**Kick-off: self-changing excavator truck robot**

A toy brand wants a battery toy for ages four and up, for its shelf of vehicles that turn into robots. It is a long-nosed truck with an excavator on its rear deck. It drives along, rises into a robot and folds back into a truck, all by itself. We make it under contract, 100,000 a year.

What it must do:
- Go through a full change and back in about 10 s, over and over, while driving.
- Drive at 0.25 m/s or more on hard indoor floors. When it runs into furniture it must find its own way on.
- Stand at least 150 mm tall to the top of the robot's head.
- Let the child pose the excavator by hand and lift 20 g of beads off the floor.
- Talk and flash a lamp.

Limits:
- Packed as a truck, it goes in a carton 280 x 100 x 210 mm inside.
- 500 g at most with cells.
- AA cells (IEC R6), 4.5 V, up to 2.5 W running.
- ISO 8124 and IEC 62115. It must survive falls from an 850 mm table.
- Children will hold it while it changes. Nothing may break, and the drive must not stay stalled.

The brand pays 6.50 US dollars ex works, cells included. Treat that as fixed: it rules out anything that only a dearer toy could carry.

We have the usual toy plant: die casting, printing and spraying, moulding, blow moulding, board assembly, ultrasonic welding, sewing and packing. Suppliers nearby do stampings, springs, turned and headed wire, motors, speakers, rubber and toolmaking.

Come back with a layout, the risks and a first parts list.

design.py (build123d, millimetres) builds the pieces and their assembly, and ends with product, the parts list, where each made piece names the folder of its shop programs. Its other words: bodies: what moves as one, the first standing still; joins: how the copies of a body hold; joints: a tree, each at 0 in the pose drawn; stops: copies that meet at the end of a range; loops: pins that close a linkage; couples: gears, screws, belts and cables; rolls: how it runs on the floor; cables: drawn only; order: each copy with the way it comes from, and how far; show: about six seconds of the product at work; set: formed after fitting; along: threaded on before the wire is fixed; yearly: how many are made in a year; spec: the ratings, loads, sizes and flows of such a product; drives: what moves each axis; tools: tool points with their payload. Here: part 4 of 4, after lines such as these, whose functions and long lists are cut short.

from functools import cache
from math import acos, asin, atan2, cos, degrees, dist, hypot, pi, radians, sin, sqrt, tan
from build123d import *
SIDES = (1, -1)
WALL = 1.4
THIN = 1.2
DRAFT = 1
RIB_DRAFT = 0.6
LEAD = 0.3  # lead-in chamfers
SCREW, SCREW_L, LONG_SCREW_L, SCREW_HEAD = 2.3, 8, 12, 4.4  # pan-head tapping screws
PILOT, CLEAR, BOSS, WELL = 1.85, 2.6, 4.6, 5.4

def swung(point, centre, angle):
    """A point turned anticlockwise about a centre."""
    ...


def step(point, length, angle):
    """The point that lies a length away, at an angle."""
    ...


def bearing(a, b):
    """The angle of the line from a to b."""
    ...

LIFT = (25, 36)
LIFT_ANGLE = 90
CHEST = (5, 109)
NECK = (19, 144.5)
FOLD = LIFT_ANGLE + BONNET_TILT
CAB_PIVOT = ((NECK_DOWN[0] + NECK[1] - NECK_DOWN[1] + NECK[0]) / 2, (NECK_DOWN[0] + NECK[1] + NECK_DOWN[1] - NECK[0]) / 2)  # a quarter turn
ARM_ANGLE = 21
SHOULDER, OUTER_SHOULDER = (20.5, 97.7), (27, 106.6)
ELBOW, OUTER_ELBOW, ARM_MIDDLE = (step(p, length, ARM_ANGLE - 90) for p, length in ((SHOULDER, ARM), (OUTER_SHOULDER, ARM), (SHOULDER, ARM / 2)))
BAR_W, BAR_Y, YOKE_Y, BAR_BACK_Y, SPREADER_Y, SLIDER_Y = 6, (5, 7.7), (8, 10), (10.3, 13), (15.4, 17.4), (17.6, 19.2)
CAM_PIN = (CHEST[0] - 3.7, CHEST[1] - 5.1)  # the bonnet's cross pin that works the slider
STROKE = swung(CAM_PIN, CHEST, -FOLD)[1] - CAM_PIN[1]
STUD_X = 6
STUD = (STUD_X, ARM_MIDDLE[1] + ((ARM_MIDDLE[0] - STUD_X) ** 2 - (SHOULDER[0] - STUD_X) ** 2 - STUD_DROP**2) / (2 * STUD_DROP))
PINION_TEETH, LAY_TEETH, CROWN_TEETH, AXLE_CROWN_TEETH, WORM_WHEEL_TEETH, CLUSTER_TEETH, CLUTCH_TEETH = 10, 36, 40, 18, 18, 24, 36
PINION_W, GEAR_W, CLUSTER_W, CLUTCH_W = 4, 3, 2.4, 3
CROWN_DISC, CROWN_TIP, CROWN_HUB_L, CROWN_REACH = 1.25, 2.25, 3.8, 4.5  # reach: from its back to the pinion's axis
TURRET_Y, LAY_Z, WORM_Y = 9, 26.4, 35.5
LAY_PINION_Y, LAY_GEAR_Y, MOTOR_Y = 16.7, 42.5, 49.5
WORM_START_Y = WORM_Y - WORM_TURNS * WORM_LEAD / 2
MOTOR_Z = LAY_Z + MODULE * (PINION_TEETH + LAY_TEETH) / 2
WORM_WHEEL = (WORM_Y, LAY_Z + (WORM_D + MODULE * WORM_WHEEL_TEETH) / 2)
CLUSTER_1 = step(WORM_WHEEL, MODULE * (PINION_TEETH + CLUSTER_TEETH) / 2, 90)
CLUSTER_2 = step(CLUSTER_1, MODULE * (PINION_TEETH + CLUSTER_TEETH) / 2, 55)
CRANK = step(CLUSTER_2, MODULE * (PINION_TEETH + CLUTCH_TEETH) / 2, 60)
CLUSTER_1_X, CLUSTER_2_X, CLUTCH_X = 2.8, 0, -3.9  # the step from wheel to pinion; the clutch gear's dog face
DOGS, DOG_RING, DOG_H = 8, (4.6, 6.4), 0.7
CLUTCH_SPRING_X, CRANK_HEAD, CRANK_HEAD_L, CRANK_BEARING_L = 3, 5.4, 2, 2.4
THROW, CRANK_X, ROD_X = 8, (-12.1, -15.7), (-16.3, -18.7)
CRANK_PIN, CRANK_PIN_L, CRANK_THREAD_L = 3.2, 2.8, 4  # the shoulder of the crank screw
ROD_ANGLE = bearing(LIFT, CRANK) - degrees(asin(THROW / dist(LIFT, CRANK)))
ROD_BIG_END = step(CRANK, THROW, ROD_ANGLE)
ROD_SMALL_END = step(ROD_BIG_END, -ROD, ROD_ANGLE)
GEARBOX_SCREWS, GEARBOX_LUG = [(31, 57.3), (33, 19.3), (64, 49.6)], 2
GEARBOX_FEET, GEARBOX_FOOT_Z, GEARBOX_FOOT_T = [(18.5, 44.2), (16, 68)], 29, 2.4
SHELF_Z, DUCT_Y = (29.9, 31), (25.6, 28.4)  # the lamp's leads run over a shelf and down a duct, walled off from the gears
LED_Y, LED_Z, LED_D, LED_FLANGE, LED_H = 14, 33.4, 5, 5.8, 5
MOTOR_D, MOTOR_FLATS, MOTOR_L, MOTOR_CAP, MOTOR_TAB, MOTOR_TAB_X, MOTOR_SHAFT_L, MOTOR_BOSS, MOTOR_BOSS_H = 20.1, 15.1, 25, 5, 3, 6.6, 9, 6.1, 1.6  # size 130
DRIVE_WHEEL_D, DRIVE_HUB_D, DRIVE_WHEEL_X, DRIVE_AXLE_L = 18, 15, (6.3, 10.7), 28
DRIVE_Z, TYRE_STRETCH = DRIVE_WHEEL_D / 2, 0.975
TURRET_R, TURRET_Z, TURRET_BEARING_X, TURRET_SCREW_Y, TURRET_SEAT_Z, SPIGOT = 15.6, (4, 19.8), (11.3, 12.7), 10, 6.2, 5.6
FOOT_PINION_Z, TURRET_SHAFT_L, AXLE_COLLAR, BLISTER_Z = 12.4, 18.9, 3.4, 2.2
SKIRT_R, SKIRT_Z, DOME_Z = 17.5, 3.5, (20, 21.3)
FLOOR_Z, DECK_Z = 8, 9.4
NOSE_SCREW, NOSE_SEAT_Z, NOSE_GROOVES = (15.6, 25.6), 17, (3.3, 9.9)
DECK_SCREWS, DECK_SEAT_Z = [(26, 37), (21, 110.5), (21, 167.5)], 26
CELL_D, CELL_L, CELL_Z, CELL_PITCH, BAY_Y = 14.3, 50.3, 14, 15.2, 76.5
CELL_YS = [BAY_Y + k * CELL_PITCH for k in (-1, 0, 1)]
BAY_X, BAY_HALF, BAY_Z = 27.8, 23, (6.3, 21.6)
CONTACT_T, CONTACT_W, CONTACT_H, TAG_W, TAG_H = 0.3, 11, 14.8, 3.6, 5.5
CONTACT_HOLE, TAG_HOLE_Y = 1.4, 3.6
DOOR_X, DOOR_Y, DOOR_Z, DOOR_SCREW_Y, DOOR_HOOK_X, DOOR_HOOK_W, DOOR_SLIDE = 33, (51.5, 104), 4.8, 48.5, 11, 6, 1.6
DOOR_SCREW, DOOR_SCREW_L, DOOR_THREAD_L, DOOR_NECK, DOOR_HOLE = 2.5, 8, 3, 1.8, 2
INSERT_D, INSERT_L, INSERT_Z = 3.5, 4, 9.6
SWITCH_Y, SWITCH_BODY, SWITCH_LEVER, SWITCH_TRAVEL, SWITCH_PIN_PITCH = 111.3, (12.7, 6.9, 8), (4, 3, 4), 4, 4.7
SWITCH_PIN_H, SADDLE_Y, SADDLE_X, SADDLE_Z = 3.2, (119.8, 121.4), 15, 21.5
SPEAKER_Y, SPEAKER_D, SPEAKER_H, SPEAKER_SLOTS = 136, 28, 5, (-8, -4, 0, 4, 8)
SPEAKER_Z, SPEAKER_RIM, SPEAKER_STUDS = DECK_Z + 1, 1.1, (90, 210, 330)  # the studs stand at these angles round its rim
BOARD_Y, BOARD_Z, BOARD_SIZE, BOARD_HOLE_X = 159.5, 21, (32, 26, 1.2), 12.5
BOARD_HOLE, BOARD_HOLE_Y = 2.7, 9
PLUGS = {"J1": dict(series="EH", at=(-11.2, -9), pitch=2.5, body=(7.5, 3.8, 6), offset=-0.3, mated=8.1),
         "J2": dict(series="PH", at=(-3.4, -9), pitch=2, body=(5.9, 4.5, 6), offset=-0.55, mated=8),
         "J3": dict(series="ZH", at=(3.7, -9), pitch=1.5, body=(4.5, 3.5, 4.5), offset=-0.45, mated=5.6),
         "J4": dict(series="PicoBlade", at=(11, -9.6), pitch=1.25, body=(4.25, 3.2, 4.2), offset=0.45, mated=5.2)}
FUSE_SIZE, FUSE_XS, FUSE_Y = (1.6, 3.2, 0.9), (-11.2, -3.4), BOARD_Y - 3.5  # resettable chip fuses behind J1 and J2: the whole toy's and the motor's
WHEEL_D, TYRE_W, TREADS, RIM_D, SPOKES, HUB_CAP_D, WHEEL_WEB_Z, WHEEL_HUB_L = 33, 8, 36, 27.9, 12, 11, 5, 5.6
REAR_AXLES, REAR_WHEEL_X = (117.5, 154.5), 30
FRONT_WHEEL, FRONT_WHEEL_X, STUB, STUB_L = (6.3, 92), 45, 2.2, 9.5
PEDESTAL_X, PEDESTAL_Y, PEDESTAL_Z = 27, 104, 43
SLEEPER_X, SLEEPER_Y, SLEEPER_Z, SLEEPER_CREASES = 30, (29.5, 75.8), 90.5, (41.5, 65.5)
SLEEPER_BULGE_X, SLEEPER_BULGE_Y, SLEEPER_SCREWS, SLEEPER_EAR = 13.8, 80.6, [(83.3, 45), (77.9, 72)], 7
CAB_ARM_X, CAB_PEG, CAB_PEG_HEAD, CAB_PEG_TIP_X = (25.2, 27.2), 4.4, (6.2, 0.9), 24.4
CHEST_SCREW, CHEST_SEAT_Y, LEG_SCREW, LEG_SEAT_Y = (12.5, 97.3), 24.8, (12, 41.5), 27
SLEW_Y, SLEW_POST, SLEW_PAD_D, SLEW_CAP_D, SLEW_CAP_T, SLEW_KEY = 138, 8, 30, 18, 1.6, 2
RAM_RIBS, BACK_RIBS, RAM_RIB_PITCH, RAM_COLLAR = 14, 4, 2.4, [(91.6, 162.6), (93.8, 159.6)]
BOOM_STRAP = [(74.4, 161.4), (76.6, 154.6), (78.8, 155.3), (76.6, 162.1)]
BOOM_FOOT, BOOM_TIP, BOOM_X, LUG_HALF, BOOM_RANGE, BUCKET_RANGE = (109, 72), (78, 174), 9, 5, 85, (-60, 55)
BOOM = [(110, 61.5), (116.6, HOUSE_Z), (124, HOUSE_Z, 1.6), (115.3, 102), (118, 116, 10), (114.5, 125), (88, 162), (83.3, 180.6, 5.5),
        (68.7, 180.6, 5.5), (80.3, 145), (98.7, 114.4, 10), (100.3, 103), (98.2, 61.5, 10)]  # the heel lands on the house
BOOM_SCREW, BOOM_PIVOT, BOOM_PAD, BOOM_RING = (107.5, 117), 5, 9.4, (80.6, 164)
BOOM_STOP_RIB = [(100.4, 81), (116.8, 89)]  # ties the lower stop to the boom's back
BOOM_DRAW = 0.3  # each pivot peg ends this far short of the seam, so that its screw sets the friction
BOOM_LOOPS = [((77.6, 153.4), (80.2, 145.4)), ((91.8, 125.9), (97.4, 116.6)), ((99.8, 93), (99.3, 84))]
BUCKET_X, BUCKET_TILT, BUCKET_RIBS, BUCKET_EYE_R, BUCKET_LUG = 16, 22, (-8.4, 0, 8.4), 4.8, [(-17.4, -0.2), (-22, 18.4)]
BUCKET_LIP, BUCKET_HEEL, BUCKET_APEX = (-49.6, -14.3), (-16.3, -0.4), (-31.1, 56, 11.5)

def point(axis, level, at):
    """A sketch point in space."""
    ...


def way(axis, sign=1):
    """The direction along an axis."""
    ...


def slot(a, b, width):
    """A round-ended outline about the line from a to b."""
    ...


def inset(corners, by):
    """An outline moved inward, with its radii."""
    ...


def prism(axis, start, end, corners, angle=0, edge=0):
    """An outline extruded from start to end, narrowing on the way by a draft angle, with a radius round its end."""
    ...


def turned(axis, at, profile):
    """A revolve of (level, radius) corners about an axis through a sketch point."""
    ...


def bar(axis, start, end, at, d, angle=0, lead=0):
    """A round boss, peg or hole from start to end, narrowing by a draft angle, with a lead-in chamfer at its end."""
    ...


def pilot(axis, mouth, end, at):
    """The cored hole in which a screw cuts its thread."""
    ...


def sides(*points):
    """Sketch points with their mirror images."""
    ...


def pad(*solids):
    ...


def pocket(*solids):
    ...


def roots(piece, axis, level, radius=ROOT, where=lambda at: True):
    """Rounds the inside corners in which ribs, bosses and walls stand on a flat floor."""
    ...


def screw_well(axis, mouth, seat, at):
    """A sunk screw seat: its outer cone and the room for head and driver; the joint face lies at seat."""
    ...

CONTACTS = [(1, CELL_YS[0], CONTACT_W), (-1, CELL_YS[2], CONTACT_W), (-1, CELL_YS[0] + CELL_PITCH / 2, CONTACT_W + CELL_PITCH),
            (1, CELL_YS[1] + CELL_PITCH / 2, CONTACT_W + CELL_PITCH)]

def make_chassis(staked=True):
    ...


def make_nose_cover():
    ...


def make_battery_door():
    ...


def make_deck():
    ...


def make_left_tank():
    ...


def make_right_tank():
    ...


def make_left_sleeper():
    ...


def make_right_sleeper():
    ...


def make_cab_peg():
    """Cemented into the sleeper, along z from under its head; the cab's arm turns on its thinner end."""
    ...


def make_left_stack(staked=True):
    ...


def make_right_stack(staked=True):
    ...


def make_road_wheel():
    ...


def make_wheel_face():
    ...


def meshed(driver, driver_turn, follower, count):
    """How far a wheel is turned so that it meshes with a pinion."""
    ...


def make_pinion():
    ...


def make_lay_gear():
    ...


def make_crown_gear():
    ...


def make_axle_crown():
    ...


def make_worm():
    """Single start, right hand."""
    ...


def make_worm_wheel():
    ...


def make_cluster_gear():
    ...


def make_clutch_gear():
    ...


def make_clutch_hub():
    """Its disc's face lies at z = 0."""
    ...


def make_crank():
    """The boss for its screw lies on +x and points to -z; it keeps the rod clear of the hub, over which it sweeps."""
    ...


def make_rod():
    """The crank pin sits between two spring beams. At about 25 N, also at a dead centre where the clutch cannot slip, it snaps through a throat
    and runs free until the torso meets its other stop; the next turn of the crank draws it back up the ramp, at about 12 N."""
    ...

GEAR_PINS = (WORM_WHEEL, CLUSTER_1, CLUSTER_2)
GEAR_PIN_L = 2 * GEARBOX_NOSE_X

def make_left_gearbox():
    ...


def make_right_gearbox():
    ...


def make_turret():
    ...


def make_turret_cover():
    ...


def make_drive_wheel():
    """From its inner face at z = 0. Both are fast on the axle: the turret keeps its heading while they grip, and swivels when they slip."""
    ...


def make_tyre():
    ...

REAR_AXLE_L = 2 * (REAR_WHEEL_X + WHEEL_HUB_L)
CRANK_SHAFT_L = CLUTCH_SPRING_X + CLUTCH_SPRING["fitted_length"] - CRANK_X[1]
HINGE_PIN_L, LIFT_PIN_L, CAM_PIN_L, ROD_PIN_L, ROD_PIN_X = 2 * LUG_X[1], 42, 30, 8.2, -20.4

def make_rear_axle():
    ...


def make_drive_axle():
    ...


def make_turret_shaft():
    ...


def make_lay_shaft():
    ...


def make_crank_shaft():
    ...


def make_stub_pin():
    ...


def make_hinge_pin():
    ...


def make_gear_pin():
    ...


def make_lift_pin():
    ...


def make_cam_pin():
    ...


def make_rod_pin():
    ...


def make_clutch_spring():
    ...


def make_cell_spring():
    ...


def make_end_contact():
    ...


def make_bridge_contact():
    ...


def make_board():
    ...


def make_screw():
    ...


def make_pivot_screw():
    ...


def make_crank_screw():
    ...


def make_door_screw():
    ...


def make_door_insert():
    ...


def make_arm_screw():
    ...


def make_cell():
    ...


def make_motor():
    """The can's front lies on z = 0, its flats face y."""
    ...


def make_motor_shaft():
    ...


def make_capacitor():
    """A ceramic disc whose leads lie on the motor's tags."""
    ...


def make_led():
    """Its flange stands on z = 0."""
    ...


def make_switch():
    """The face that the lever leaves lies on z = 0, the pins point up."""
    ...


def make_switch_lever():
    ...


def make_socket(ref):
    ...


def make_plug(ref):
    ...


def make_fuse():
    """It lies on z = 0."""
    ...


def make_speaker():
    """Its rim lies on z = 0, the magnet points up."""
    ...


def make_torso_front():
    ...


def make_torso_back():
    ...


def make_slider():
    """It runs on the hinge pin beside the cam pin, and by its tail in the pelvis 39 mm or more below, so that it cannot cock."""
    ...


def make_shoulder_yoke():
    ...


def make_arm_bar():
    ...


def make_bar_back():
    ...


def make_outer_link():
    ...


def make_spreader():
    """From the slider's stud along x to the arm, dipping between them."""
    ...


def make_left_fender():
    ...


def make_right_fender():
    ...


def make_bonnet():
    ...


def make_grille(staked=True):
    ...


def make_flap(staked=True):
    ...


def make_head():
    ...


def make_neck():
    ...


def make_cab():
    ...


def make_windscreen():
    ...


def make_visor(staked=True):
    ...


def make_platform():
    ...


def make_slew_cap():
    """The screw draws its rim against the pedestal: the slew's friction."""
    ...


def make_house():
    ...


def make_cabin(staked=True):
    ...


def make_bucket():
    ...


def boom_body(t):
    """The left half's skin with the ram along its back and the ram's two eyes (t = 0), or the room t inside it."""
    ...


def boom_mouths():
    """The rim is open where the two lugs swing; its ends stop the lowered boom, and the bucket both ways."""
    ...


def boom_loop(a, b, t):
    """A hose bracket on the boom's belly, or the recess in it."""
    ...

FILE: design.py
@cache
def boom_half():
    along = bearing(*BOOM[5:7])
    with BuildPart() as half:
        pad(boom_body(0))
        # Ribs round the ram, hose brackets, pivot cap, ring and the bead along the back
        pad(*[prism("x", 0, 5.2, slot(c, step(c, 3.3, along - 90), 1.3), 2, 0.4)
              for c in [step(step(BOOM[5], 0.5, along - 90), 8 + RAM_RIB_PITCH * k, along) for k in range(RAM_RIBS)]])
        pad(*[boom_loop(a, b, 0) for a, b in BOOM_LOOPS])
        # The ram's collar, the ribs low on the back, and the strap round the belly
        pad(prism("x", 0, 6.2, slot(*RAM_COLLAR, 4.4), DRAFT, 0.8), prism("x", 0, BOOM_X + 0.4, BOOM_STRAP, DRAFT, 0.4))
        back = bearing(*BOOM[3:5])
        pad(*[prism("x", 0, BOOM_X - 0.6, slot(c, step(c, 0.9, back - 90), 1.5), DRAFT, 0.4)
              for c in [step(step(BOOM[3], -0.5, back - 90), 1.6 + RAM_RIB_PITCH * k, back) for k in range(BACK_RIBS)]])
        pocket(*[boom_loop(a, b, THIN) for a, b in BOOM_LOOPS])
        pad(bar("x", BOOM_X - 0.5, BOOM_X + 2.6, BOOM_TIP, 8.8, 2, 0.4),
            turned("x", BOOM_RING, [(BOOM_X - 0.3, 3.6), (BOOM_X + 0.8, 3.9, 0.3), (BOOM_X + 0.8, 4.9, 0.3), (BOOM_X - 0.3, 5.2)]))
        bead = [c[:2] for c in inset(BOOM, 2.1)[2:7]]
        pad(*[prism("x", BOOM_X - 0.2, BOOM_X + 0.5, slot(a, b, 1.4)) for a, b in zip(bead, bead[1:])])
        pocket(boom_body(WALL), *boom_mouths())
        pad(prism("x", BOOM_X - 1, 0, slot(*BOOM_STOP_RIB, THIN), RIB_DRAFT))
        pad(*[s for at in (BOOM_FOOT, BOOM_TIP)
              for s in (bar("x", BOOM_X - 1, LUG_HALF, at, BOOM_PAD, DRAFT), bar("x", LUG_HALF, BOOM_DRAW, at, BOOM_PIVOT, RIB_DRAFT, LEAD))])
        roots(half, "x", BOOM_X - WALL, where=lambda at: at.Z < BOOM_STOP_RIB[0][1])
    return half.part


def make_left_boom():
    with BuildPart() as boom:
        add(boom_half())
        pad(bar("x", 0, BOOM_X - 1, BOOM_SCREW, BOSS, -RIB_DRAFT))
        pocket(*[pilot("x", mouth, end, at) for at, mouth,
                 end in ((BOOM_FOOT, BOOM_DRAW, BOOM_X - WALL), (BOOM_TIP, BOOM_DRAW, BOOM_X + 1), (BOOM_SCREW, 0, BOOM_X - WALL))])
    return boom.part


def boom_wells():
    return [screw_well("x", BOOM_X, 0, BOOM_SCREW)[1], *[screw_well("x", BOOM_X + 3, LUG_HALF, at)[1] for at in (BOOM_FOOT, BOOM_TIP)]]


def make_right_boom():
    with BuildPart() as boom:
        add(boom_half())
        pad(screw_well("x", BOOM_X, 0, BOOM_SCREW)[0])
        pocket(*boom_wells(), *[bar("x", 0, BOOM_X, at, CLEAR + 0.1, RIB_DRAFT) for at in (BOOM_FOOT, BOOM_TIP, BOOM_SCREW)])
        mirror(about=Plane.YZ, mode=Mode.REPLACE)
    return boom.part


# Placing


def seat(axis, level, at, turn=0, side=1):
    """Puts a piece's z along an axis (side 1) or against it (side -1), turned about that axis."""
    frame = Plane(point(axis, level, at), x_dir=way("yzx"["xyz".index(axis)]), z_dir=way(axis))
    return Location(frame) * Rot(0, 0, turn) * Rot(90 - 90 * side, 0, 0)


def hung(pivot, side):
    """An arm link on its pivot."""
    return Pos(side * pivot[0], 0, pivot[1]) * Rot(0, -side * ARM_ANGLE, 0)


def spread(side):
    """A spreader link on its stud; the right one is turned over."""
    return Pos(side * STUD_X, sum(SPREADER_Y) * (side < 0), STUD[1]) * Rot(0, 0, 90 - 90 * side) * Rot(0, -bearing(STUD, ARM_MIDDLE), 0)


PINION_TURN, WORM_WHEEL_TURN = 180 / PINION_TEETH, -90
CLUSTER_1_TURN = meshed(WORM_WHEEL, WORM_WHEEL_TURN, CLUSTER_1, CLUSTER_TEETH)
CLUSTER_2_TURN = meshed(CLUSTER_1, CLUSTER_1_TURN, CLUSTER_2, CLUSTER_TEETH)
CLUTCH_TURN = meshed(CLUSTER_2, CLUSTER_2_TURN, CRANK, CLUTCH_TEETH)
MOTOR_SEAT = seat("y", MOTOR_Y, (0, MOTOR_Z), 90, -1)
WHEEL_SEATS = [*[seat("x", side * FRONT_WHEEL_X, FRONT_WHEEL, 0, side) for side in SIDES],
               *[seat("x", side * REAR_WHEEL_X, (y, WHEEL_D / 2), 0, side) for y in REAR_AXLES for side in SIDES]]
DRIVE_SEATS = [seat("x", side * DRIVE_WHEEL_X[0], (TURRET_Y, DRIVE_Z), 0, side) for side in (-1, 1)]
CONTACT_SEATS = [seat("x", side * (BAY_X - CONTACT_T / 2) - CONTACT_T / 2, (y, BAY_Z[1])) for side, y, _ in CONTACTS]
CELL_WAYS = list(zip(CELL_YS, (1, -1, 1)))
CONTACT_X = BAY_X - CONTACT_T
PLUG_SEATS = {ref: Pos(plug["at"][0], BOARD_Y + plug["at"][1] + plug["offset"], BOARD_Z + BOARD_SIZE[2]) for ref, plug in PLUGS.items()}

if __name__ == "__main__":
    here = Location()
    screw, pinion, drive_wheel, cluster_gear, tyre, gear_pin = make_screw(), make_pinion(), make_drive_wheel(), make_cluster_gear(), make_tyre(), make_gear_pin()
    road_wheel, wheel_face, rear_axle, stub_pin, cab_peg = make_road_wheel(), make_wheel_face(), make_rear_axle(), make_stub_pin(), make_cab_peg()
    cell, cell_spring, end_contact, bridge_contact = make_cell(), make_cell_spring(), make_end_contact(), make_bridge_contact()
    arm_bar, bar_back, outer_link, spreader, arm_screw = make_arm_bar(), make_bar_back(), make_outer_link(), make_spreader(), make_arm_screw()
    assembly = Compound(children=[
        here * make_chassis(),  # Chassis-1
        here * make_nose_cover(),  # Nose cover-1
        here * make_battery_door(),  # Battery door-1
        here * make_deck(),  # Deck-1
        here * make_left_tank(),  # Left tank-1
        here * make_right_tank(),  # Right tank-1
        here * make_left_sleeper(),  # Left sleeper-1
        here * make_right_sleeper(),  # Right sleeper-1
        here * make_left_stack(),  # Left stack-1
        here * make_right_stack(),  # Right stack-1
        *[place * road_wheel for place in WHEEL_SEATS],  # Road wheel
        *[place * wheel_face for place in WHEEL_SEATS],  # Wheel face
        *[seat("x", -REAR_AXLE_L / 2, (y, WHEEL_D / 2)) * rear_axle for y in REAR_AXLES],  # Rear axle
        *[seat("x", side * (FRONT_WHEEL_X + WHEEL_HUB_L + 0.1), FRONT_WHEEL, 0, -side) * stub_pin for side in SIDES],  # Stub pin
        here * make_left_gearbox(),  # Left gearbox-1
        here * make_right_gearbox(),  # Right gearbox-1
        MOTOR_SEAT * make_motor(),  # Motor-1
        MOTOR_SEAT * make_motor_shaft(),  # Motor shaft-1
        MOTOR_SEAT * Pos(0, 0, -MOTOR_L - MOTOR_TAB) * make_capacitor(),  # Motor capacitor-1
        seat("y", LAY_GEAR_Y + (GEAR_W - PINION_W) / 2, (0, MOTOR_Z), PINION_TURN) * pinion,  # Pinion-1
        seat("y", LAY_PINION_Y, (0, LAY_Z), PINION_TURN) * pinion,  # Pinion-2
        seat("z", FOOT_PINION_Z, (0, TURRET_Y), PINION_TURN) * pinion,  # Pinion-3
        seat("y", LAY_PINION_Y, (0, LAY_Z)) * make_lay_shaft(),  # Lay shaft-1
        seat("y", LAY_GEAR_Y, (0, LAY_Z)) * make_lay_gear(),  # Lay gear-1
        seat("y", WORM_START_Y, (0, LAY_Z)) * make_worm(),  # Worm-1
        seat("x", 0, WORM_WHEEL, WORM_WHEEL_TURN) * make_worm_wheel(),  # Worm wheel-1
        seat("x", CLUSTER_1_X, CLUSTER_1, CLUSTER_1_TURN) * cluster_gear,  # Cluster gear-1
        seat("x", CLUSTER_2_X, CLUSTER_2, CLUSTER_2_TURN) * cluster_gear,  # Cluster gear-2
        *[seat("x", -GEAR_PIN_L / 2, at) * gear_pin for at in GEAR_PINS],  # Gear pin
        seat("x", CLUTCH_X, CRANK, CLUTCH_TURN) * make_clutch_gear(),  # Clutch gear-1
        seat("x", CLUTCH_X - DOG_H, CRANK, CLUTCH_TURN) * make_clutch_hub(),  # Clutch hub-1
        seat("x", CLUTCH_SPRING_X, CRANK) * make_clutch_spring(),  # Clutch spring-1
        seat("x", CRANK_X[1] + CRANK_SHAFT_L, CRANK, 0, -1) * make_crank_shaft(),  # Crank shaft-1
        seat("x", CRANK_X[0], CRANK, ROD_ANGLE) * make_crank(),  # Crank-1
        seat("x", ROD_X[1] - 0.2, ROD_BIG_END, 0, -1) * make_crank_screw(),  # Crank screw-1
        seat("x", ROD_X[1], ROD_SMALL_END, ROD_ANGLE) * make_rod(),  # Rod-1
        seat("x", ROD_PIN_X, ROD_SMALL_END) * make_rod_pin(),  # Rod pin-1
        seat("z", FOOT_PINION_Z, (0, TURRET_Y)) * make_turret_shaft(),  # Turret shaft-1
        seat("z", LAY_Z - CROWN_REACH, (0, TURRET_Y)) * make_crown_gear(),  # Crown gear-1
        seat("x", -CROWN_REACH, (TURRET_Y, DRIVE_Z), 90) * make_axle_crown(),  # Axle crown-1
        Pos(0, TURRET_Y) * make_turret(),  # Turret-1
        Pos(0, TURRET_Y) * make_turret_cover(),  # Turret cover-1
        seat("x", -DRIVE_AXLE_L / 2, (TURRET_Y, DRIVE_Z)) * make_drive_axle(),  # Drive axle-1
        *[place * drive_wheel for place in DRIVE_SEATS],  # Drive wheel
        *[place * tyre for place in DRIVE_SEATS],  # Tyre
        *[place * end_contact for place in CONTACT_SEATS[:2]],  # End contact
        *[place * bridge_contact for place in CONTACT_SEATS[2:]],  # Bridge contact
        *[seat("x", -side * CONTACT_X, (y, CELL_Z), 0, side) * cell_spring for y, side in CELL_WAYS],  # Cell spring
        *[seat("x", side * (CONTACT_X - CELL_L), (y, CELL_Z), 0, side) * cell for y, side in CELL_WAYS],  # Cell
        Pos(0, BOARD_Y, BOARD_Z) * make_board(),  # Board-1
        Pos(FUSE_XS[0], FUSE_Y, BOARD_Z + BOARD_SIZE[2]) * make_fuse(),  # Toy fuse-1
        Pos(FUSE_XS[1], FUSE_Y, BOARD_Z + BOARD_SIZE[2]) * make_fuse(),  # Motor fuse-1
        PLUG_SEATS["J1"] * make_socket("J1"),  # EH socket-1
        PLUG_SEATS["J1"] * make_plug("J1"),  # EH plug-1
        PLUG_SEATS["J2"] * make_socket("J2"),  # PH socket-1
        PLUG_SEATS["J2"] * make_plug("J2"),  # PH plug-1
        PLUG_SEATS["J3"] * make_socket("J3"),  # ZH socket-1
        PLUG_SEATS["J3"] * make_plug("J3"),  # ZH plug-1
        PLUG_SEATS["J4"] * make_socket("J4"),  # PicoBlade socket-1
        PLUG_SEATS["J4"] * make_plug("J4"),  # PicoBlade plug-1
        Pos(0, SWITCH_Y, DECK_Z) * make_switch(),  # Switch-1
        Pos(SWITCH_TRAVEL / 2, SWITCH_Y, DECK_Z) * make_switch_lever(),  # Switch lever-1
        Pos(0, SPEAKER_Y, SPEAKER_Z) * make_speaker(),  # Speaker-1
        Pos(0, LED_Y, LED_Z) * make_led(),  # LED-1
        here * make_torso_front(),  # Torso front-1
        here * make_torso_back(),  # Torso back-1
        seat("x", -LIFT_PIN_L / 2, LIFT) * make_lift_pin(),  # Lift pin-1
        here * make_slider(),  # Slider-1
        here * make_shoulder_yoke(),  # Shoulder yoke-1
        *[hung(SHOULDER, side) * arm_bar for side in SIDES],  # Arm bar
        *[hung(SHOULDER, side) * bar_back for side in SIDES],  # Bar back
        *[hung(OUTER_SHOULDER, side) * outer_link for side in SIDES],  # Outer link
        *[spread(side) * spreader for side in SIDES],  # Spreader
        *[seat("y", SPREADER_Y[1] + 0.2, at) * arm_screw for at in sides(ARM_MIDDLE)],  # Arm screw
        here * make_left_fender(),  # Left fender-1
        here * make_right_fender(),  # Right fender-1
        here * make_bonnet(),  # Bonnet-1
        here * make_grille(),  # Grille-1
        seat("x", -HINGE_PIN_L / 2, CHEST) * make_hinge_pin(),  # Hinge pin-1
        *[seat("x", side * (SLEEPER_X - CAB_PEG_HEAD[1]), CAB_PIVOT, 0, -side) * cab_peg for side in SIDES],  # Cab peg
        seat("x", -CAM_PIN_L / 2, CAM_PIN) * make_cam_pin(),  # Cam pin-1
        here * make_cab(),  # Cab-1
        here * make_windscreen(),  # Windscreen-1
        here * make_visor(),  # Visor-1
        here * make_flap(),  # Flap-1
        here * make_head(),  # Head-1
        here * make_neck(),  # Neck-1
        here * make_platform(),  # Platform-1
        Pos(0, SLEW_Y, PEDESTAL_Z - WALL) * make_slew_cap(),  # Slew cap-1
        here * make_house(),  # House-1
        here * make_cabin(),  # Cabin-1
        here * make_left_boom(),  # Left boom-1
        here * make_right_boom(),  # Right boom-1
        Pos(0, *BOOM_TIP) * Rot(BUCKET_TILT, 0, 0) * make_bucket(),  # Bucket-1
        *[seat("z", DECK_SEAT_Z - WALL, at, 0, -1) * screw for at in sides(*DECK_SCREWS)],  # Deck screw
        *[seat("z", NOSE_SEAT_Z - WALL, at, 0, -1) * screw for at in sides(NOSE_SCREW)],  # Nose screw
        seat("z", INSERT_Z, (0, DOOR_SCREW_Y), 0, -1) * make_door_insert(),  # Door insert-1
        seat("z", DOOR_Z, (0, DOOR_SCREW_Y), 0, -1) * make_door_screw(),  # Door screw-1
        *[seat("x", -GEARBOX_LUG, at, 0, -1) * screw for at in GEARBOX_SCREWS],  # Gearbox screw
        *[seat("z", GEARBOX_FOOT_Z + GEARBOX_FOOT_T, at) * screw for at in sides(*GEARBOX_FEET)],  # Foot screw
        *[seat("z", TURRET_SEAT_Z - WALL, (0, TURRET_Y + side * TURRET_SCREW_Y), 0, -1) * screw for side in SIDES],  # Turret screw
        *[seat("z", BOARD_Z + BOARD_SIZE[2], at) * screw for at in sides((BOARD_HOLE_X, BOARD_Y + BOARD_HOLE_Y))],  # Board screw
        *[seat("y", y, at) * screw for y, place in ((CHEST_SEAT_Y, CHEST_SCREW), (LEG_SEAT_Y + WALL, LEG_SCREW)) for at in sides(place)],  # Torso screw
        *[seat("y", YOKE_Y[0], at, 0, -1) * screw for at in sides(CHEST_SCREW)],  # Yoke screw
        *[seat("x", -GEARBOX_LUG, at, 0, -1) * screw for at in SLEEPER_SCREWS],  # Sleeper screw
        seat("z", PEDESTAL_Z - WALL - SLEW_CAP_T, (0, SLEW_Y), 0, -1) * screw,  # Slew screw-1
        seat("x", -WALL, BOOM_SCREW, 0, -1) * screw,  # Boom screw-1
        *[seat("x", -LUG_HALF - WALL, at, 0, -1) * make_pivot_screw() for at in (BOOM_FOOT, BOOM_TIP)],  # Pivot screw
    ])

YELLOW, GREEN, SILVER, GREY, BLACK, WHITE = "#eda316 plastic", "#2fa84f plastic", "#8f9093 plastic", "#46474b plastic", "#1d1d20 plastic", "white plastic"
ACETAL, HEADING_STEEL = "acetal (POM)", "cold-heading steel C10C"

MADE = [
    ("ABS", YELLOW, ["Deck", "Left sleeper", "Right sleeper", "Left gearbox", "Right gearbox", "Bonnet", "Cab", "Flap", "Left fender", "Right fender",
                     "Cab peg", "Bar back", "Platform", "Slew cap", "House", "Cabin", "Left boom", "Right boom", "Bucket"]),
    ("ABS", GREEN, ["Torso front", "Torso back", "Shoulder yoke", "Arm bar"]),
    ("ABS", SILVER, ["Grille", "Head", "Visor", "Left tank", "Right tank", "Left stack", "Right stack", "Wheel face"]),
    ("ABS", GREY, ["Windscreen"]),
    ("ABS", BLACK, ["Chassis", "Nose cover", "Battery door", "Turret", "Turret cover", "Neck"]),
    ("PP", BLACK, ["Road wheel", "Drive wheel"]),
    ("TPE", "black rubber", ["Tyre"]),
    (ACETAL, GREEN, ["Outer link"]),
    (ACETAL, "#f2d51c plastic", ["Spreader", "Slider"]),
    (ACETAL, WHITE, ["Pinion", "Lay gear", "Crown gear", "Axle crown", "Worm", "Worm wheel", "Cluster gear", "Clutch gear", "Clutch hub", "Crank", "Rod"]),
    (HEADING_STEEL, "nickel", ["Rear axle", "Drive axle", "Turret shaft", "Lay shaft", "Crank shaft", "Stub pin", "Hinge pin", "Gear pin", "Lift pin",
                               "Cam pin", "Rod pin"]),
    ("stainless steel 304", "stainless steel", ["Clutch spring"]),
    ("spring steel", "nickel", ["Cell spring", "End contact", "Bridge contact"]),
    ("FR4", "green", ["Board"]),
]
STAKED = ["Chassis", "Grille", "Visor", "Flap", "Left stack", "Right stack", "Cabin"]
SCREWS = ["Deck screw", "Nose screw", "Gearbox screw", "Foot screw", "Turret screw", "Board screw", "Torso screw", "Yoke screw",
          "Sleeper screw", "Slew screw", "Boom screw"]
MOTOR, SWITCH = "small brushed DC motor 130, 6 V, 12500 rpm, knurled shaft", "slide switch SPDT 3 A, 12.7 x 6.9, 4 mm travel, lever 4, mounting ears"
SOCKET_NAMES, PLUG_NAMES = ([f"{plug['series']} {half}" for plug in PLUGS.values()] for half in ("socket", "plug"))
X, Y, Z = [1, 0, 0], [0, 1, 0], [0, 0, 1]


def copies(name, *numbers):
    return [f"{name}-{n}" for n in numbers]


def ones(*names):
    return [name if name[-1].isdigit() else f"{name}-1" for name in names]


def special_screw(name, d, pitch, start, length):
    """Its thread begins at start under the head; a negative pitch cuts its own."""
    thread = {"male": True, "d": d, "pitch": pitch, "from": [0, 0, -start], "to": [0, 0, -length]}
    return {"bought": name, "material": "steel", "finish": "nickel", "grams": 0.5, "threads": [thread]}


def hinge(name, on, moves, at, axis, **more):
    return {"name": name, "type": "hinge", "on": on, "moves": moves, "at": list(at), "axis": axis, **more}


def across(at, x=0):
    """A point on an axis that runs along x."""
    return [x, *at]


def on_arm(at, side, y=sum(YOKE_Y) / 2):
    return [side * at[0], y, at[1]]


def put(*names, way=None, travel=0, **more):
    return {"put": ones(*names) if names[0][0] != "@" else list(names), **({"from": list(way), "travel": travel} if way else {}), **more}


def group(name, *steps):
    return {"group": name, "steps": list(steps)}


def mesh(follows, drive, ratio, wheel, driver):
    return {"follows": follows, "drive": drive, "ratio": ratio, "between": ones(wheel, driver)}


FRONT_WHEEL_PARTS = ("Road wheel", "Stub pin", "Wheel face")
ARMS = (("left", "Left", 1, 1), ("right", "Right", 2, -1))
UP, DOWN, LEFT, RIGHT, REAR, FRONT = (0, 0, 1), (0, 0, -1), (1, 0, 0), (-1, 0, 0), (0, 1, 0), (0, -1, 0)


def lead(colour, first, *points, last):
    """A stranded 28 AWG lead on the chassis: the way it leaves, the points that it passes, the way it arrives."""
    ways = [first, *(tuple(((Vector(b) - Vector(a)).normalized() + (Vector(c) - Vector(b)).normalized()).normalized())
                     for a, b, c in zip(points, points[1:], points[2:])), last]
    return {"d": WIRE_D, "finish": f"{colour} plastic", "through": [["chassis", list(p), [round(v, 3) for v in w]] for p, w in zip(points, ways)]}


def into_plug(ref, side):
    """The last points of a lead, which arches over into one pole of a plug."""
    x, y, top = PLUG_SEATS[ref].position + Vector(side * PLUGS[ref]["pitch"] / 2, 0, PLUGS[ref]["mated"])
    return (x, y - 4, top + 4), (x, y, top)


def tag(n):
    """The solder hole of an end contact."""
    side, y, _ = CONTACTS[n]
    return side * (CONTACT_X - 0.1), y, BAY_Z[1] + TAG_HOLE_Y


def switch_pin(n):
    return n * SWITCH_PIN_PITCH, SWITCH_Y, DECK_Z + SWITCH_BODY[2] + SWITCH_PIN_H


WIRE_D, LOOM_Z = 0.8, BAY_Z[1] + WALL + 1.2  # the leads lie on the roof of the battery bay

product = {
    "name": "Self-transforming excavator truck robot toy",
    "yearly": 100000,
    "pieces": {
        **{name: {"folder": name.lower().replace(" ", "_"), "material": material, "finish": finish, **({"set": True} if name in STAKED else {})}
           for material, finish, names in MADE for name in names},
        **{name: {"bought": f"TAPPING {SCREW}x{SCREW_L}"} for name in SCREWS},
        "Pivot screw": {"bought": f"TAPPING {SCREW}x{LONG_SCREW_L}"},
        "Crank screw": special_screw(f"washer-head shoulder tapping screw {SCREW} x {CRANK_THREAD_L}, shoulder {CRANK_PIN} x {CRANK_PIN_L}", SCREW, -1,
                                     CRANK_PIN_L, CRANK_PIN_L + CRANK_THREAD_L),
        "Arm screw": special_screw(f"washer-head tapping screw {SCREW} x {LONG_SCREW_L}", SCREW, -1, 0, LONG_SCREW_L),
        "Door screw": special_screw(f"captive pan-head screw M{DOOR_SCREW} x {DOOR_SCREW_L}, neck {DOOR_NECK}", DOOR_SCREW, 0.45,
                                    DOOR_SCREW_L - DOOR_THREAD_L, DOOR_SCREW_L),
        "Door insert": {"bought": f"INSERT M{DOOR_SCREW}x{INSERT_L}"},
        "Cell": {"bought": "CELL AA", "grams": 23},
        "Motor": {"bought": MOTOR, "material": "steel", "finish": "zinc steel", "grams": 16.6},
        "Motor shaft": {"bought": MOTOR, "material": "steel", "finish": "steel", "grams": 0.3},
        "Motor capacitor": {"bought": "ceramic disc capacitor 100 nF 50 V", "material": "ceramic", "finish": "#c8772a plastic", "grams": 0.1},
        "Toy fuse": {"bought": "resettable chip fuse 1206, holds 0.5 A, trips at 1 A", "material": "epoxy", "finish": BLACK, "grams": 0.01},
        "Motor fuse": {"bought": "resettable chip fuse 1206, holds 0.25 A, trips at 0.5 A", "material": "epoxy", "finish": BLACK, "grams": 0.01},
        "LED": {"bought": "LED 5 mm straw hat, 3 V 20 mA", "material": "epoxy", "finish": "#3a3038 plastic", "grams": 0.2},
        "Switch": {"bought": SWITCH, "material": "steel", "finish": "zinc steel", "grams": 1.5},
        "Switch lever": {"bought": SWITCH, "material": ACETAL, "finish": BLACK, "grams": 0.3},
        **{name: {"bought": bought, "material": "PA6", "finish": WHITE, "grams": grams} for name, bought, grams in (
            ("EH socket", "JST B2B-EH-A 2-pin socket, 3 A", 0.2), ("EH plug", "JST EHR-2 2-pin plug, 3 A", 0.15),
            ("PH socket", "JST B2B-PH-K 2-pin socket, 2 A", 0.15), ("PH plug", "JST PHR-2 2-pin plug, 2 A", 0.1),
            ("ZH socket", "JST B2B-ZR 2-pin socket, 1 A", 0.08), ("ZH plug", "JST ZHR-2 2-pin plug, 1 A", 0.05),
            ("PicoBlade socket", "Molex 53047-0210 2-pin socket, 1 A", 0.06), ("PicoBlade plug", "Molex 51021-0200 2-pin plug, 1 A", 0.04))},
        "Speaker": {"bought": "mylar cone speaker 28 mm, 8 ohm, 0.25 W", "material": "steel", "finish": "zinc steel", "grams": 5.5},
    },
    "bodies": {
        "chassis": ones("Chassis"),
        "rotor": ones("Motor shaft", "Pinion-1"),
        "lay shaft": ones("Lay shaft", "Lay gear", "Worm", "Pinion-2"),
        "worm wheel": ones("Worm wheel"),
        "first cluster": ones("Cluster gear-1"),
        "second cluster": ones("Cluster gear-2"),
        # The clutch gear turns with the shaft only up to 0.08 to 0.14 N m; then its dogs ratchet over the hub's
        "crank": ones("Crank shaft", "Clutch gear", "Clutch hub", "Clutch spring", "Crank", "Crank screw"),
        "rod": ones("Rod"),
        "turret shaft": ones("Turret shaft", "Crown gear-1", "Pinion-3"),
        "turret": ones("Turret", "Turret cover", "Turret screw-1", "Turret screw-2"),
        "drive axle": ones("Drive axle", "Axle crown", *copies("Drive wheel", 1, 2), *copies("Tyre", 1, 2)),
        "middle axle": ones("Rear axle-1", *copies("Road wheel", 3, 4), *copies("Wheel face", 3, 4)),
        "rear axle": ones("Rear axle-2", *copies("Road wheel", 5, 6), *copies("Wheel face", 5, 6)),
        "switch lever": ones("Switch lever"),
        "torso": ones("Torso front", "Torso back", "Shoulder yoke", "Lift pin", "Rod pin", "Hinge pin", *copies("Torso screw", 1, 2, 3, 4),
                      *copies("Yoke screw", 1, 2)),
        "bonnet": ones("Bonnet", "Grille", "Cam pin"),
        "cab": ones("Cab", "Windscreen", "Visor", "Flap", "Head", "Neck"),
        "slider": ones("Slider"),
        **{f"{arm} {body}": ones(*names) for arm, Arm, n, _ in ARMS for body, names in (
            ("arm", [f"Arm bar-{n}", f"Bar back-{n}", f"Arm screw-{n}"]), ("outer link", [f"Outer link-{n}"]), ("spreader", [f"Spreader-{n}"]),
            ("fender", [f"{Arm} fender", f"Stub pin-{n}"]), ("front wheel", [f"Road wheel-{n}", f"Wheel face-{n}"]))},
        "house": ones("Platform", "Slew cap", "Slew screw", "House", "Cabin"),
        "boom": ones("Left boom", "Right boom", "Boom screw", *copies("Pivot screw", 1, 2)),
        "bucket": ones("Bucket"),
    },
    "joins": [[*ones(a, b), how] for how, pairs in {
        # Steel pins and shafts grip by their knurls; tyres are stretched on, and plugs catch in their sockets by their own pips
        "press": [
            ("Pinion-1", "Motor shaft"), ("Pinion-2", "Lay shaft"), ("Lay gear", "Lay shaft"), ("Worm", "Lay shaft"),
            ("Pinion-3", "Turret shaft"), ("Crown gear-1", "Turret shaft"), ("Axle crown", "Drive axle"),
            *[pair for n in (1, 2) for pair in ((f"Drive wheel-{n}", "Drive axle"), (f"Tyre-{n}", f"Drive wheel-{n}"))],
            ("Clutch hub", "Crank shaft"), ("Crank", "Crank shaft"),
            *[(pin, "Right gearbox") for pin in copies("Gear pin", 1, 2, 3)],
            *[(f"Road wheel-{n}", f"Rear axle-{(n - 1) // 2}") for n in range(3, 7)],
            ("Stub pin-1", "Left fender"), ("Stub pin-2", "Right fender"), ("Lift pin", "Torso back"), ("Rod pin", "Torso back"),
            ("Hinge pin", "Shoulder yoke"), ("Cam pin", "Bonnet"), ("Door insert", "Chassis"),
            *zip(PLUG_NAMES, SOCKET_NAMES)],
        # Heat stakes; on flap and visor one head holds both pieces that its stud passes
        "stake": [("Flap", "Neck"), ("Flap", "Cab"), ("Visor", "Windscreen"), ("Visor", "Cab"), ("Left stack", "Left sleeper"),
                  ("Right stack", "Right sleeper"), ("Grille", "Bonnet"), ("Cabin", "House"), ("Chassis", "Switch"), ("Chassis", "Speaker")],
        "snap": [("House", "Platform"), ("Left tank", "Deck"), ("Right tank", "Deck"), *[(f"Wheel face-{n}", f"Road wheel-{n}") for n in range(1, 7)],
                 *[(f"Outer link-{n}", other) for _, Arm, n, _ in ARMS for other in ("Shoulder yoke", f"{Arm} fender")]],
        # Solvent cement on the head's rim and pegs and under the heads of the cab's pegs
        "glue": [("Head", "Flap"), ("Cab peg-1", "Left sleeper"), ("Cab peg-2", "Right sleeper")],
        "solder": [("Motor capacitor", "Motor"), ("Cell spring-1", "Bridge contact-1"), ("Cell spring-2", "Bridge contact-2"),
                   ("Cell spring-3", "End contact-2"),
                   ("Toy fuse", "Board"), ("Motor fuse", "Board"), *[(socket, "Board") for socket in SOCKET_NAMES]],
    }.items() for a, b in pairs],
    "joints": [
        hinge("crank", "chassis", "crank", across(CRANK), X),
        hinge("second cluster", "chassis", "second cluster", across(CLUSTER_2), X),
        hinge("first cluster", "chassis", "first cluster", across(CLUSTER_1), X),
        hinge("worm wheel", "chassis", "worm wheel", across(WORM_WHEEL), X),
        hinge("lay shaft", "chassis", "lay shaft", (0, WORM_Y, LAY_Z), Y),
        hinge("rotor", "chassis", "rotor", (0, MOTOR_Y, MOTOR_Z), Y),
        hinge("turret shaft", "chassis", "turret shaft", (0, TURRET_Y, LAY_Z), Z),
        hinge("swivel", "chassis", "turret", (0, TURRET_Y, DOME_Z[0]), Z),
        hinge("drive axle", "turret", "drive axle", (0, TURRET_Y, DRIVE_Z), X),
        *[hinge(name, "chassis", name, (0, y, WHEEL_D / 2), X) for name, y in zip(("middle axle", "rear axle"), REAR_AXLES)],
        {"name": "switch", "type": "slide", "on": "chassis", "moves": "switch lever", "at": [0, SWITCH_Y, DECK_Z], "axis": X,
         "range": [-SWITCH_TRAVEL, 0]},
        # The crank pin stays in the rod's catch up to 25 N; its way out under an overload is no joint here
        hinge("big end", "crank", "rod", across(ROD_BIG_END, sum(ROD_X) / 2), X),
        hinge("lift", "chassis", "torso", across(LIFT), X, range=[0, LIFT_ANGLE]),
        hinge("chest", "torso", "bonnet", across(CHEST), X, range=[-FOLD, 0]),
        hinge("neck", "bonnet", "cab", across(NECK), X, range=[0, FOLD]),
        {"name": "slider", "type": "slide", "on": "torso", "moves": "slider", "at": [0, SLIDER_Y[1], STUD[1]], "axis": Z,
         "range": [0, STROKE]},
        *[joint for arm, _, _, side in ARMS for joint in (
            hinge(f"{arm} shoulder", "torso", f"{arm} arm", on_arm(SHOULDER, side), [0, side, 0], range=[0, ARM_ANGLE]),
            hinge(f"{arm} outer link", "torso", f"{arm} outer link", on_arm(OUTER_SHOULDER, side), [0, side, 0], range=[0, ARM_ANGLE]),
            hinge(f"{arm} elbow", f"{arm} outer link", f"{arm} fender", on_arm(OUTER_ELBOW, side), [0, side, 0], range=[-ARM_ANGLE, 0]),
            hinge(f"{arm} spreader", "slider", f"{arm} spreader", on_arm(STUD, side, sum(SPREADER_Y) / 2), [0, side, 0]),
            hinge(f"{arm} front wheel", f"{arm} fender", f"{arm} front wheel", across(FRONT_WHEEL, side * FRONT_WHEEL_X), X))],
        hinge("slew", "chassis", "house", (0, SLEW_Y, PEDESTAL_Z), Z, holds_by=ones("Slew cap", "Deck")),
        hinge("boom", "house", "boom", across(BOOM_FOOT), X, range=[0, BOOM_RANGE], after={"slew": 180}, holds_by=ones("Right boom", "House")),
        hinge("bucket", "boom", "bucket", across(BOOM_TIP), X, range=list(BUCKET_RANGE), after={"slew": 180}, holds_by=ones("Right boom", "Bucket")),
    ],
    "loops": [
        {"between": ["rod", "torso"], "at": across(ROD_SMALL_END, sum(ROD_X) / 2), "axis": X},
        {"between": ["cab", "chassis"], "at": across(CAB_PIVOT, sum(CAB_ARM_X) / 2), "axis": X},
        {"between": ["slider", "bonnet"], "type": "slot", "at": across(CAM_PIN), "axis": X, "along": Y},
        *[loop for arm, _, _, side in ARMS for loop in (
            {"between": [f"{arm} arm", f"{arm} fender"], "at": on_arm(ELBOW, side), "axis": Y},
            {"between": [f"{arm} spreader", f"{arm} arm"], "at": on_arm(ARM_MIDDLE, side, sum(SPREADER_Y) / 2), "axis": Y})],
    ],
    "couples": [
        mesh("second cluster", "crank", -CLUTCH_TEETH / PINION_TEETH, "Cluster gear-2", "Clutch gear"),
        mesh("first cluster", "second cluster", -CLUSTER_TEETH / PINION_TEETH, "Cluster gear-1", "Cluster gear-2"),
        mesh("worm wheel", "first cluster", -CLUSTER_TEETH / PINION_TEETH, "Worm wheel", "Cluster gear-1"),
        mesh("lay shaft", "worm wheel", -WORM_WHEEL_TEETH, "Worm", "Worm wheel"),
        mesh("rotor", "lay shaft", -LAY_TEETH / PINION_TEETH, "Pinion-1", "Lay gear"),
        mesh("turret shaft", "lay shaft", PINION_TEETH / CROWN_TEETH, "Crown gear-1", "Pinion-2"),
        # The axle really follows the turret shaft less the swivel: a blocked axle makes the turret turn with the shaft
        mesh("drive axle", "turret shaft", PINION_TEETH / AXLE_CROWN_TEETH, "Axle crown", "Pinion-3"),
    ],
    "drives": [
        # The one motor also turns the wheels and the turret; it never reverses, and the ratings are the clutch's limits
        {"joint": "crank", "by": ones("Motor", "Motor shaft"), "rated": 0.08, "peak": 0.14, "speed": 33},
    ],
    "rolls": {"along": [0, -1, 0], "wheels": [["drive axle", "Tyre-1"], ["middle axle", "Road wheel-3"],
                                              ["rear axle", "Road wheel-5"]], "driven_by": "drive axle"},
    "tools": [{"on": "Bucket-1", "at": across(swung((BOOM_TIP[0] + BUCKET_LIP[0], BOOM_TIP[1] + BUCKET_LIP[1]), BOOM_TIP, BUCKET_TILT)),
               "payload_kg": 0.02}],  # an estimate: the bucket filled with beads
    "order": [
        *[group(f"drive wheel {n}", put(f"Drive wheel-{n}"), put(f"Tyre-{n}", way=way, travel=10)) for n, way in ((1, LEFT), (2, RIGHT))],
        group("wheelset", put("Drive axle"), put("Axle crown", way=LEFT, travel=20), put("@drive wheel 1", way=RIGHT, travel=15),
              put("@drive wheel 2", way=LEFT, travel=15)),
        group("turret shaft", put("Turret shaft"), put("Pinion-3", way=DOWN, travel=10)),
        group("lay shaft", put("Lay shaft"), put("Worm", way=REAR, travel=20), put("Lay gear", way=REAR, travel=10),
              put("Pinion-2", way=FRONT, travel=10)),
        group("clutch", put("Crank shaft"), *[put(name, way=RIGHT, travel=30) for name in ("Clutch spring", "Clutch gear", "Clutch hub")]),
        # Motor and lay shaft are not joined: they are held in mesh and laid in together
        group("motor", put("Motor", "Motor shaft"), put("Pinion-1", way=FRONT, travel=10), put("Motor capacitor", way=REAR, travel=10),
              put("@lay shaft", way=DOWN, travel=20)),
        group("gearbox", put("Right gearbox"), put(*copies("Gear pin", 1, 2, 3), way=LEFT, travel=20),
              *[put(name, way=LEFT, travel=40) for name in ("@clutch", "Cluster gear-2", "Worm wheel", "@motor", "Cluster gear-1", "LED",
                                                            "Left gearbox")],
              put(*copies("Gearbox screw", 1, 2, 3), way=RIGHT, travel=30), put("Crank", way=RIGHT, travel=15)),
        *[group(f"contact {n}", put(plate), put(f"Cell spring-{n}", way=way, travel=10))
          for n, plate, way in ((1, "Bridge contact-1", LEFT), (2, "Bridge contact-2", RIGHT), (3, "End contact-2", LEFT))],
        # The rear wheels are pressed flush with the axle's ends between flat anvils, before their faces cover the hubs
        *[group(f"axle {n}", put(f"Rear axle-{n}"),
                *[put(f"{name}-{2 * n + k}", way=way, travel=15) for name in ("Road wheel", "Wheel face") for k, way in ((1, LEFT), (2, RIGHT))])
          for n in (1, 2)],
        group("right fender", put("Right fender"), *[put(f"{name}-2", way=RIGHT, travel=20) for name in FRONT_WHEEL_PARTS]),
        group("back", put("Torso back"), put("Rod", way=REAR, travel=20), put("Rod pin", way=RIGHT, travel=15)),
        group("torso", put("Torso front"), put("Shoulder yoke", way=FRONT, travel=20), put(*copies("Yoke screw", 1, 2), way=FRONT, travel=20),
              put(*copies("Bar back", 1, 2), way=REAR, travel=30), put(*copies("Outer link", 1, 2), way=REAR, travel=30),
              *[put(name, path=[[0, -5, 0], [40 * side, 0, 0]]) for name, side in (("Left fender", 1), ("@right fender", -1))],
              put(*copies("Arm bar", 1, 2), way=FRONT, travel=20),
              put(*copies("Spreader", 1, 2), way=REAR, travel=20), put(*copies("Arm screw", 1, 2), way=REAR, travel=30),
              put("Slider", path=[[0, 2.2, 0], [0, 0, 6], [0, 40, 0]]),
              put("@back", way=REAR, travel=20), put(*copies("Torso screw", 1, 2, 3, 4), way=REAR, travel=20)),
        group("deck", put("Deck"), put("Platform", way=UP, travel=10), put("Slew cap", way=DOWN, travel=40), put("Slew screw", way=DOWN, travel=45),
              *[put(f"{Arm} sleeper", path=[[3 * side, 0, 0], [0, 0, 0.4], [40 * side, 0, 0]]) for _, Arm, _, side in ARMS],
              put(*copies("Sleeper screw", 1, 2), way=RIGHT, travel=45),
              put("Left stack", "Right stack", path=[[0, 5.9, 0], [0, 0, 90]])),
        group("cab", put("Cab"), put("Windscreen", way=FRONT, travel=35), put("Visor", way=REAR, travel=25)),
        group("flap", put("Flap"), put("Head", way=FRONT, travel=20)),
        group("chest", put("Bonnet"), put("Cam pin", way=LEFT, travel=50), put("Grille", way=FRONT, travel=15),
              put("@cab", path=[[0, -2, 0], [0, 0, -6], [0, 40, 0]]),
              put("Neck", path=[[0, -6, 0], [0, 0, 40]]), put("@flap", path=[[0, 8, 0], [0, 0, 30]])),
        group("house", put("House"), put("Left boom", path=[[5.3, 0, 0], [0, 0, 40]]), put("Bucket", way=RIGHT, travel=40),
              put("Right boom", way=RIGHT, travel=60),
              put("Boom screw", *copies("Pivot screw", 1, 2), way=RIGHT, travel=60), put("Cabin", way=UP, travel=160)),
        group("board", put("Board"), put("Toy fuse", "Motor fuse", way=UP, travel=10), put(*SOCKET_NAMES, way=UP, travel=10)),
        put("Chassis"), put("Door insert", way=DOWN, travel=15), put("End contact-1", way=DOWN, travel=30), *[put(f"@contact {n}", way=DOWN, travel=30) for n in (1, 2, 3)],
        put("Switch", "Switch lever", way=UP, travel=30), put("Speaker", way=UP, travel=30),
        *[put(f"@axle {n}", way=UP, travel=35) for n in (1, 2)],
        put("@board", way=UP, travel=20), put(*copies("Board screw", 1, 2), way=UP, travel=20),
        # The crown gear is pressed on while the turret is still open, with an anvil under the shaft
        put("Turret", way=DOWN, travel=35), put("@turret shaft", way=DOWN, travel=35), put("Crown gear-1", way=UP, travel=15),
        put("@wheelset", way=DOWN, travel=20), put("Turret cover", way=DOWN, travel=15), put(*copies("Turret screw", 1, 2), way=DOWN, travel=20),
        put("Nose cover", way=UP, travel=20), put(*copies("Nose screw", 1, 2), way=DOWN, travel=30),
        put("@gearbox", way=UP, travel=30), put(*copies("Foot screw", 1, 2, 3, 4), way=UP, travel=50),
        put(*PLUG_NAMES, way=UP, travel=15),
        put("@torso", way=FRONT, travel=60), put("Lift pin", way=LEFT, travel=70), put("Crank screw", way=RIGHT, travel=30),
        put("@deck", path=[[0, 0, 24.5], [0, 45, 0], [0, 0, 130]]), put(*copies("Deck screw", 1, 2, 3, 4, 5, 6), way=DOWN, travel=40),
        *[put(f"{Arm} tank", way=(side, 0, 0), travel=20) for _, Arm, _, side in ARMS],
        put("@chest", path=[[0, -5.1, 0], [0, 0, 70]]),
        put("Hinge pin", way=LEFT, travel=75), *[put(f"{name}-1", way=LEFT, travel=20) for name in FRONT_WHEEL_PARTS],
        *[put(f"Cab peg-{n}", way=(side, 0, 0), travel=35) for _, _, n, side in ARMS],
        put("@house", way=UP, travel=130),
        put(*copies("Cell", 1, 2, 3), way=DOWN, travel=30),
        put("Battery door", path=[[0, -DOOR_SLIDE, 0], [0, 0, -15]]), put("Door screw", way=DOWN, travel=20),
    ],
    # One rail, 4.5 V and 0.8 A at most, from three AA cells: plus contact, slide switch (3 A, the only stop), J1,
    # the toy's resettable fuse (holds 0.5 A, trips at 1 A); the minus contact returns to J1.
    # Motor (0.2 A running, 0.56 A stalled behind both fuses): off the rail through its own resettable fuse (holds 0.25 A, trips at 0.5 A)
    # at J2, with a diode on the board and 100 nF on its tags.
    # Voice chip (behind a diode and 100 uF): the lamp at J3 through 100 ohm, the speaker at J4 through a transistor.
    # There is no brake, encoder or sensor, and no lead crosses a joint.
    "cables": [
        lead("red", RIGHT, tag(0), (22, 66, LOOM_Z + 1), (21.5, 80, LOOM_Z), (15, 98, LOOM_Z + 0.6), (6.4, 107.4, LOOM_Z + 0.6), switch_pin(1),
             last=DOWN),
        lead("red", UP, switch_pin(0), (-2.4, 115, 24.6), (-11.5, 132, 26), (-12, 140.5, 31), *into_plug("J1", -1), last=DOWN),
        lead("black", LEFT, tag(1), (-21, 96, LOOM_Z + 1), (-13, 108, LOOM_Z), (-10, 132, 26.8), (-10, 140.5, 31), *into_plug("J1", 1), last=DOWN),
        *[lead(colour, DOWN, (side * MOTOR_TAB_X, MOTOR_Y + MOTOR_L + MOTOR_TAB - 0.4, MOTOR_Z - 1), (side * MOTOR_TAB_X, 78.6, 30),
               (side * 5, 88, LOOM_Z + 1), (side - 3.7, 110, 26), (side - 3.7, 132, 27), (side - 3.7, 140.5, 31),
               *into_plug("J2", side), last=DOWN) for side, colour in ((-1, "red"), (1, "black"))],
        *[lead(colour, REAR, (side * 1.25, LED_Y + 0.3, SHELF_Z[1] + 0.6), (side * 2.6, 19, SHELF_Z[1] + 0.6), (side * 3.8, 24.6, SHELF_Z[1] + 0.7),
               (side * 4, sum(DUCT_Y) / 2, 28.6), (side * 4, sum(DUCT_Y) / 2, 21.6), (side * 7, 28, 18.6), (side * 11, 31.5, 20), (side * 12.9, 38, 23), (side * 13, 48, LOOM_Z), (side * 10, 64, LOOM_Z),
               (side * 9.5, 88, LOOM_Z), (side + 3.7, 112, 28.4), (side + 3.7, 132, 28.4), (side + 3.7, 140.5, 31.4), *into_plug("J3", side),
               last=DOWN) for side, colour in ((-1, "yellow"), (1, "blue"))],
        *[lead("white", UP, (side * 1.6, SPEAKER_Y + 8, DECK_Z + 4.7), (side * 1.4 + 5.5, 141.6, 21), (side + 11, 141.4, 29), *into_plug("J4", side),
               last=DOWN) for side in SIDES],
    ],
    "stops": [{"joint": joint, "at": at, "between": ones(*pair)} for joint, ends, pair in (
        ("lift", (0,), ("Torso back", "Left sleeper")),
        ("lift", (LIFT_ANGLE,), ("Torso front", "Nose cover")),
        ("boom", (0, BOOM_RANGE), ("Left boom", "House")),
        ("bucket", BUCKET_RANGE, ("Bucket", "Left boom")),
        ("switch", (-SWITCH_TRAVEL, 0), ("Switch lever", "Switch"))) for at in ends],
    "show": [
        {"light": True, "seconds": 0.2},
        {"move": {"crank": 180}, "seconds": 1.6, "steady": True},
        {"move": {"swivel": 360}, "seconds": 0.6},
        {"move": {"slew": 180}, "seconds": 0.7},
        {"move": {"boom": BOOM_RANGE - 3, "bucket": BUCKET_RANGE[0]}, "seconds": 0.6},
        {"move": {"bucket": BUCKET_RANGE[1]}, "seconds": 0.4},
        {"move": {"boom": 0, "bucket": 0}, "seconds": 0.5},
        {"move": {"slew": 0}, "seconds": 0.5},
        {"move": {"crank": 360}, "seconds": 1.6, "steady": True},
    ],
    "spec": {"grams": 425, "volts": 4.5, "watts": 2.5},  # the mass is an estimate
}
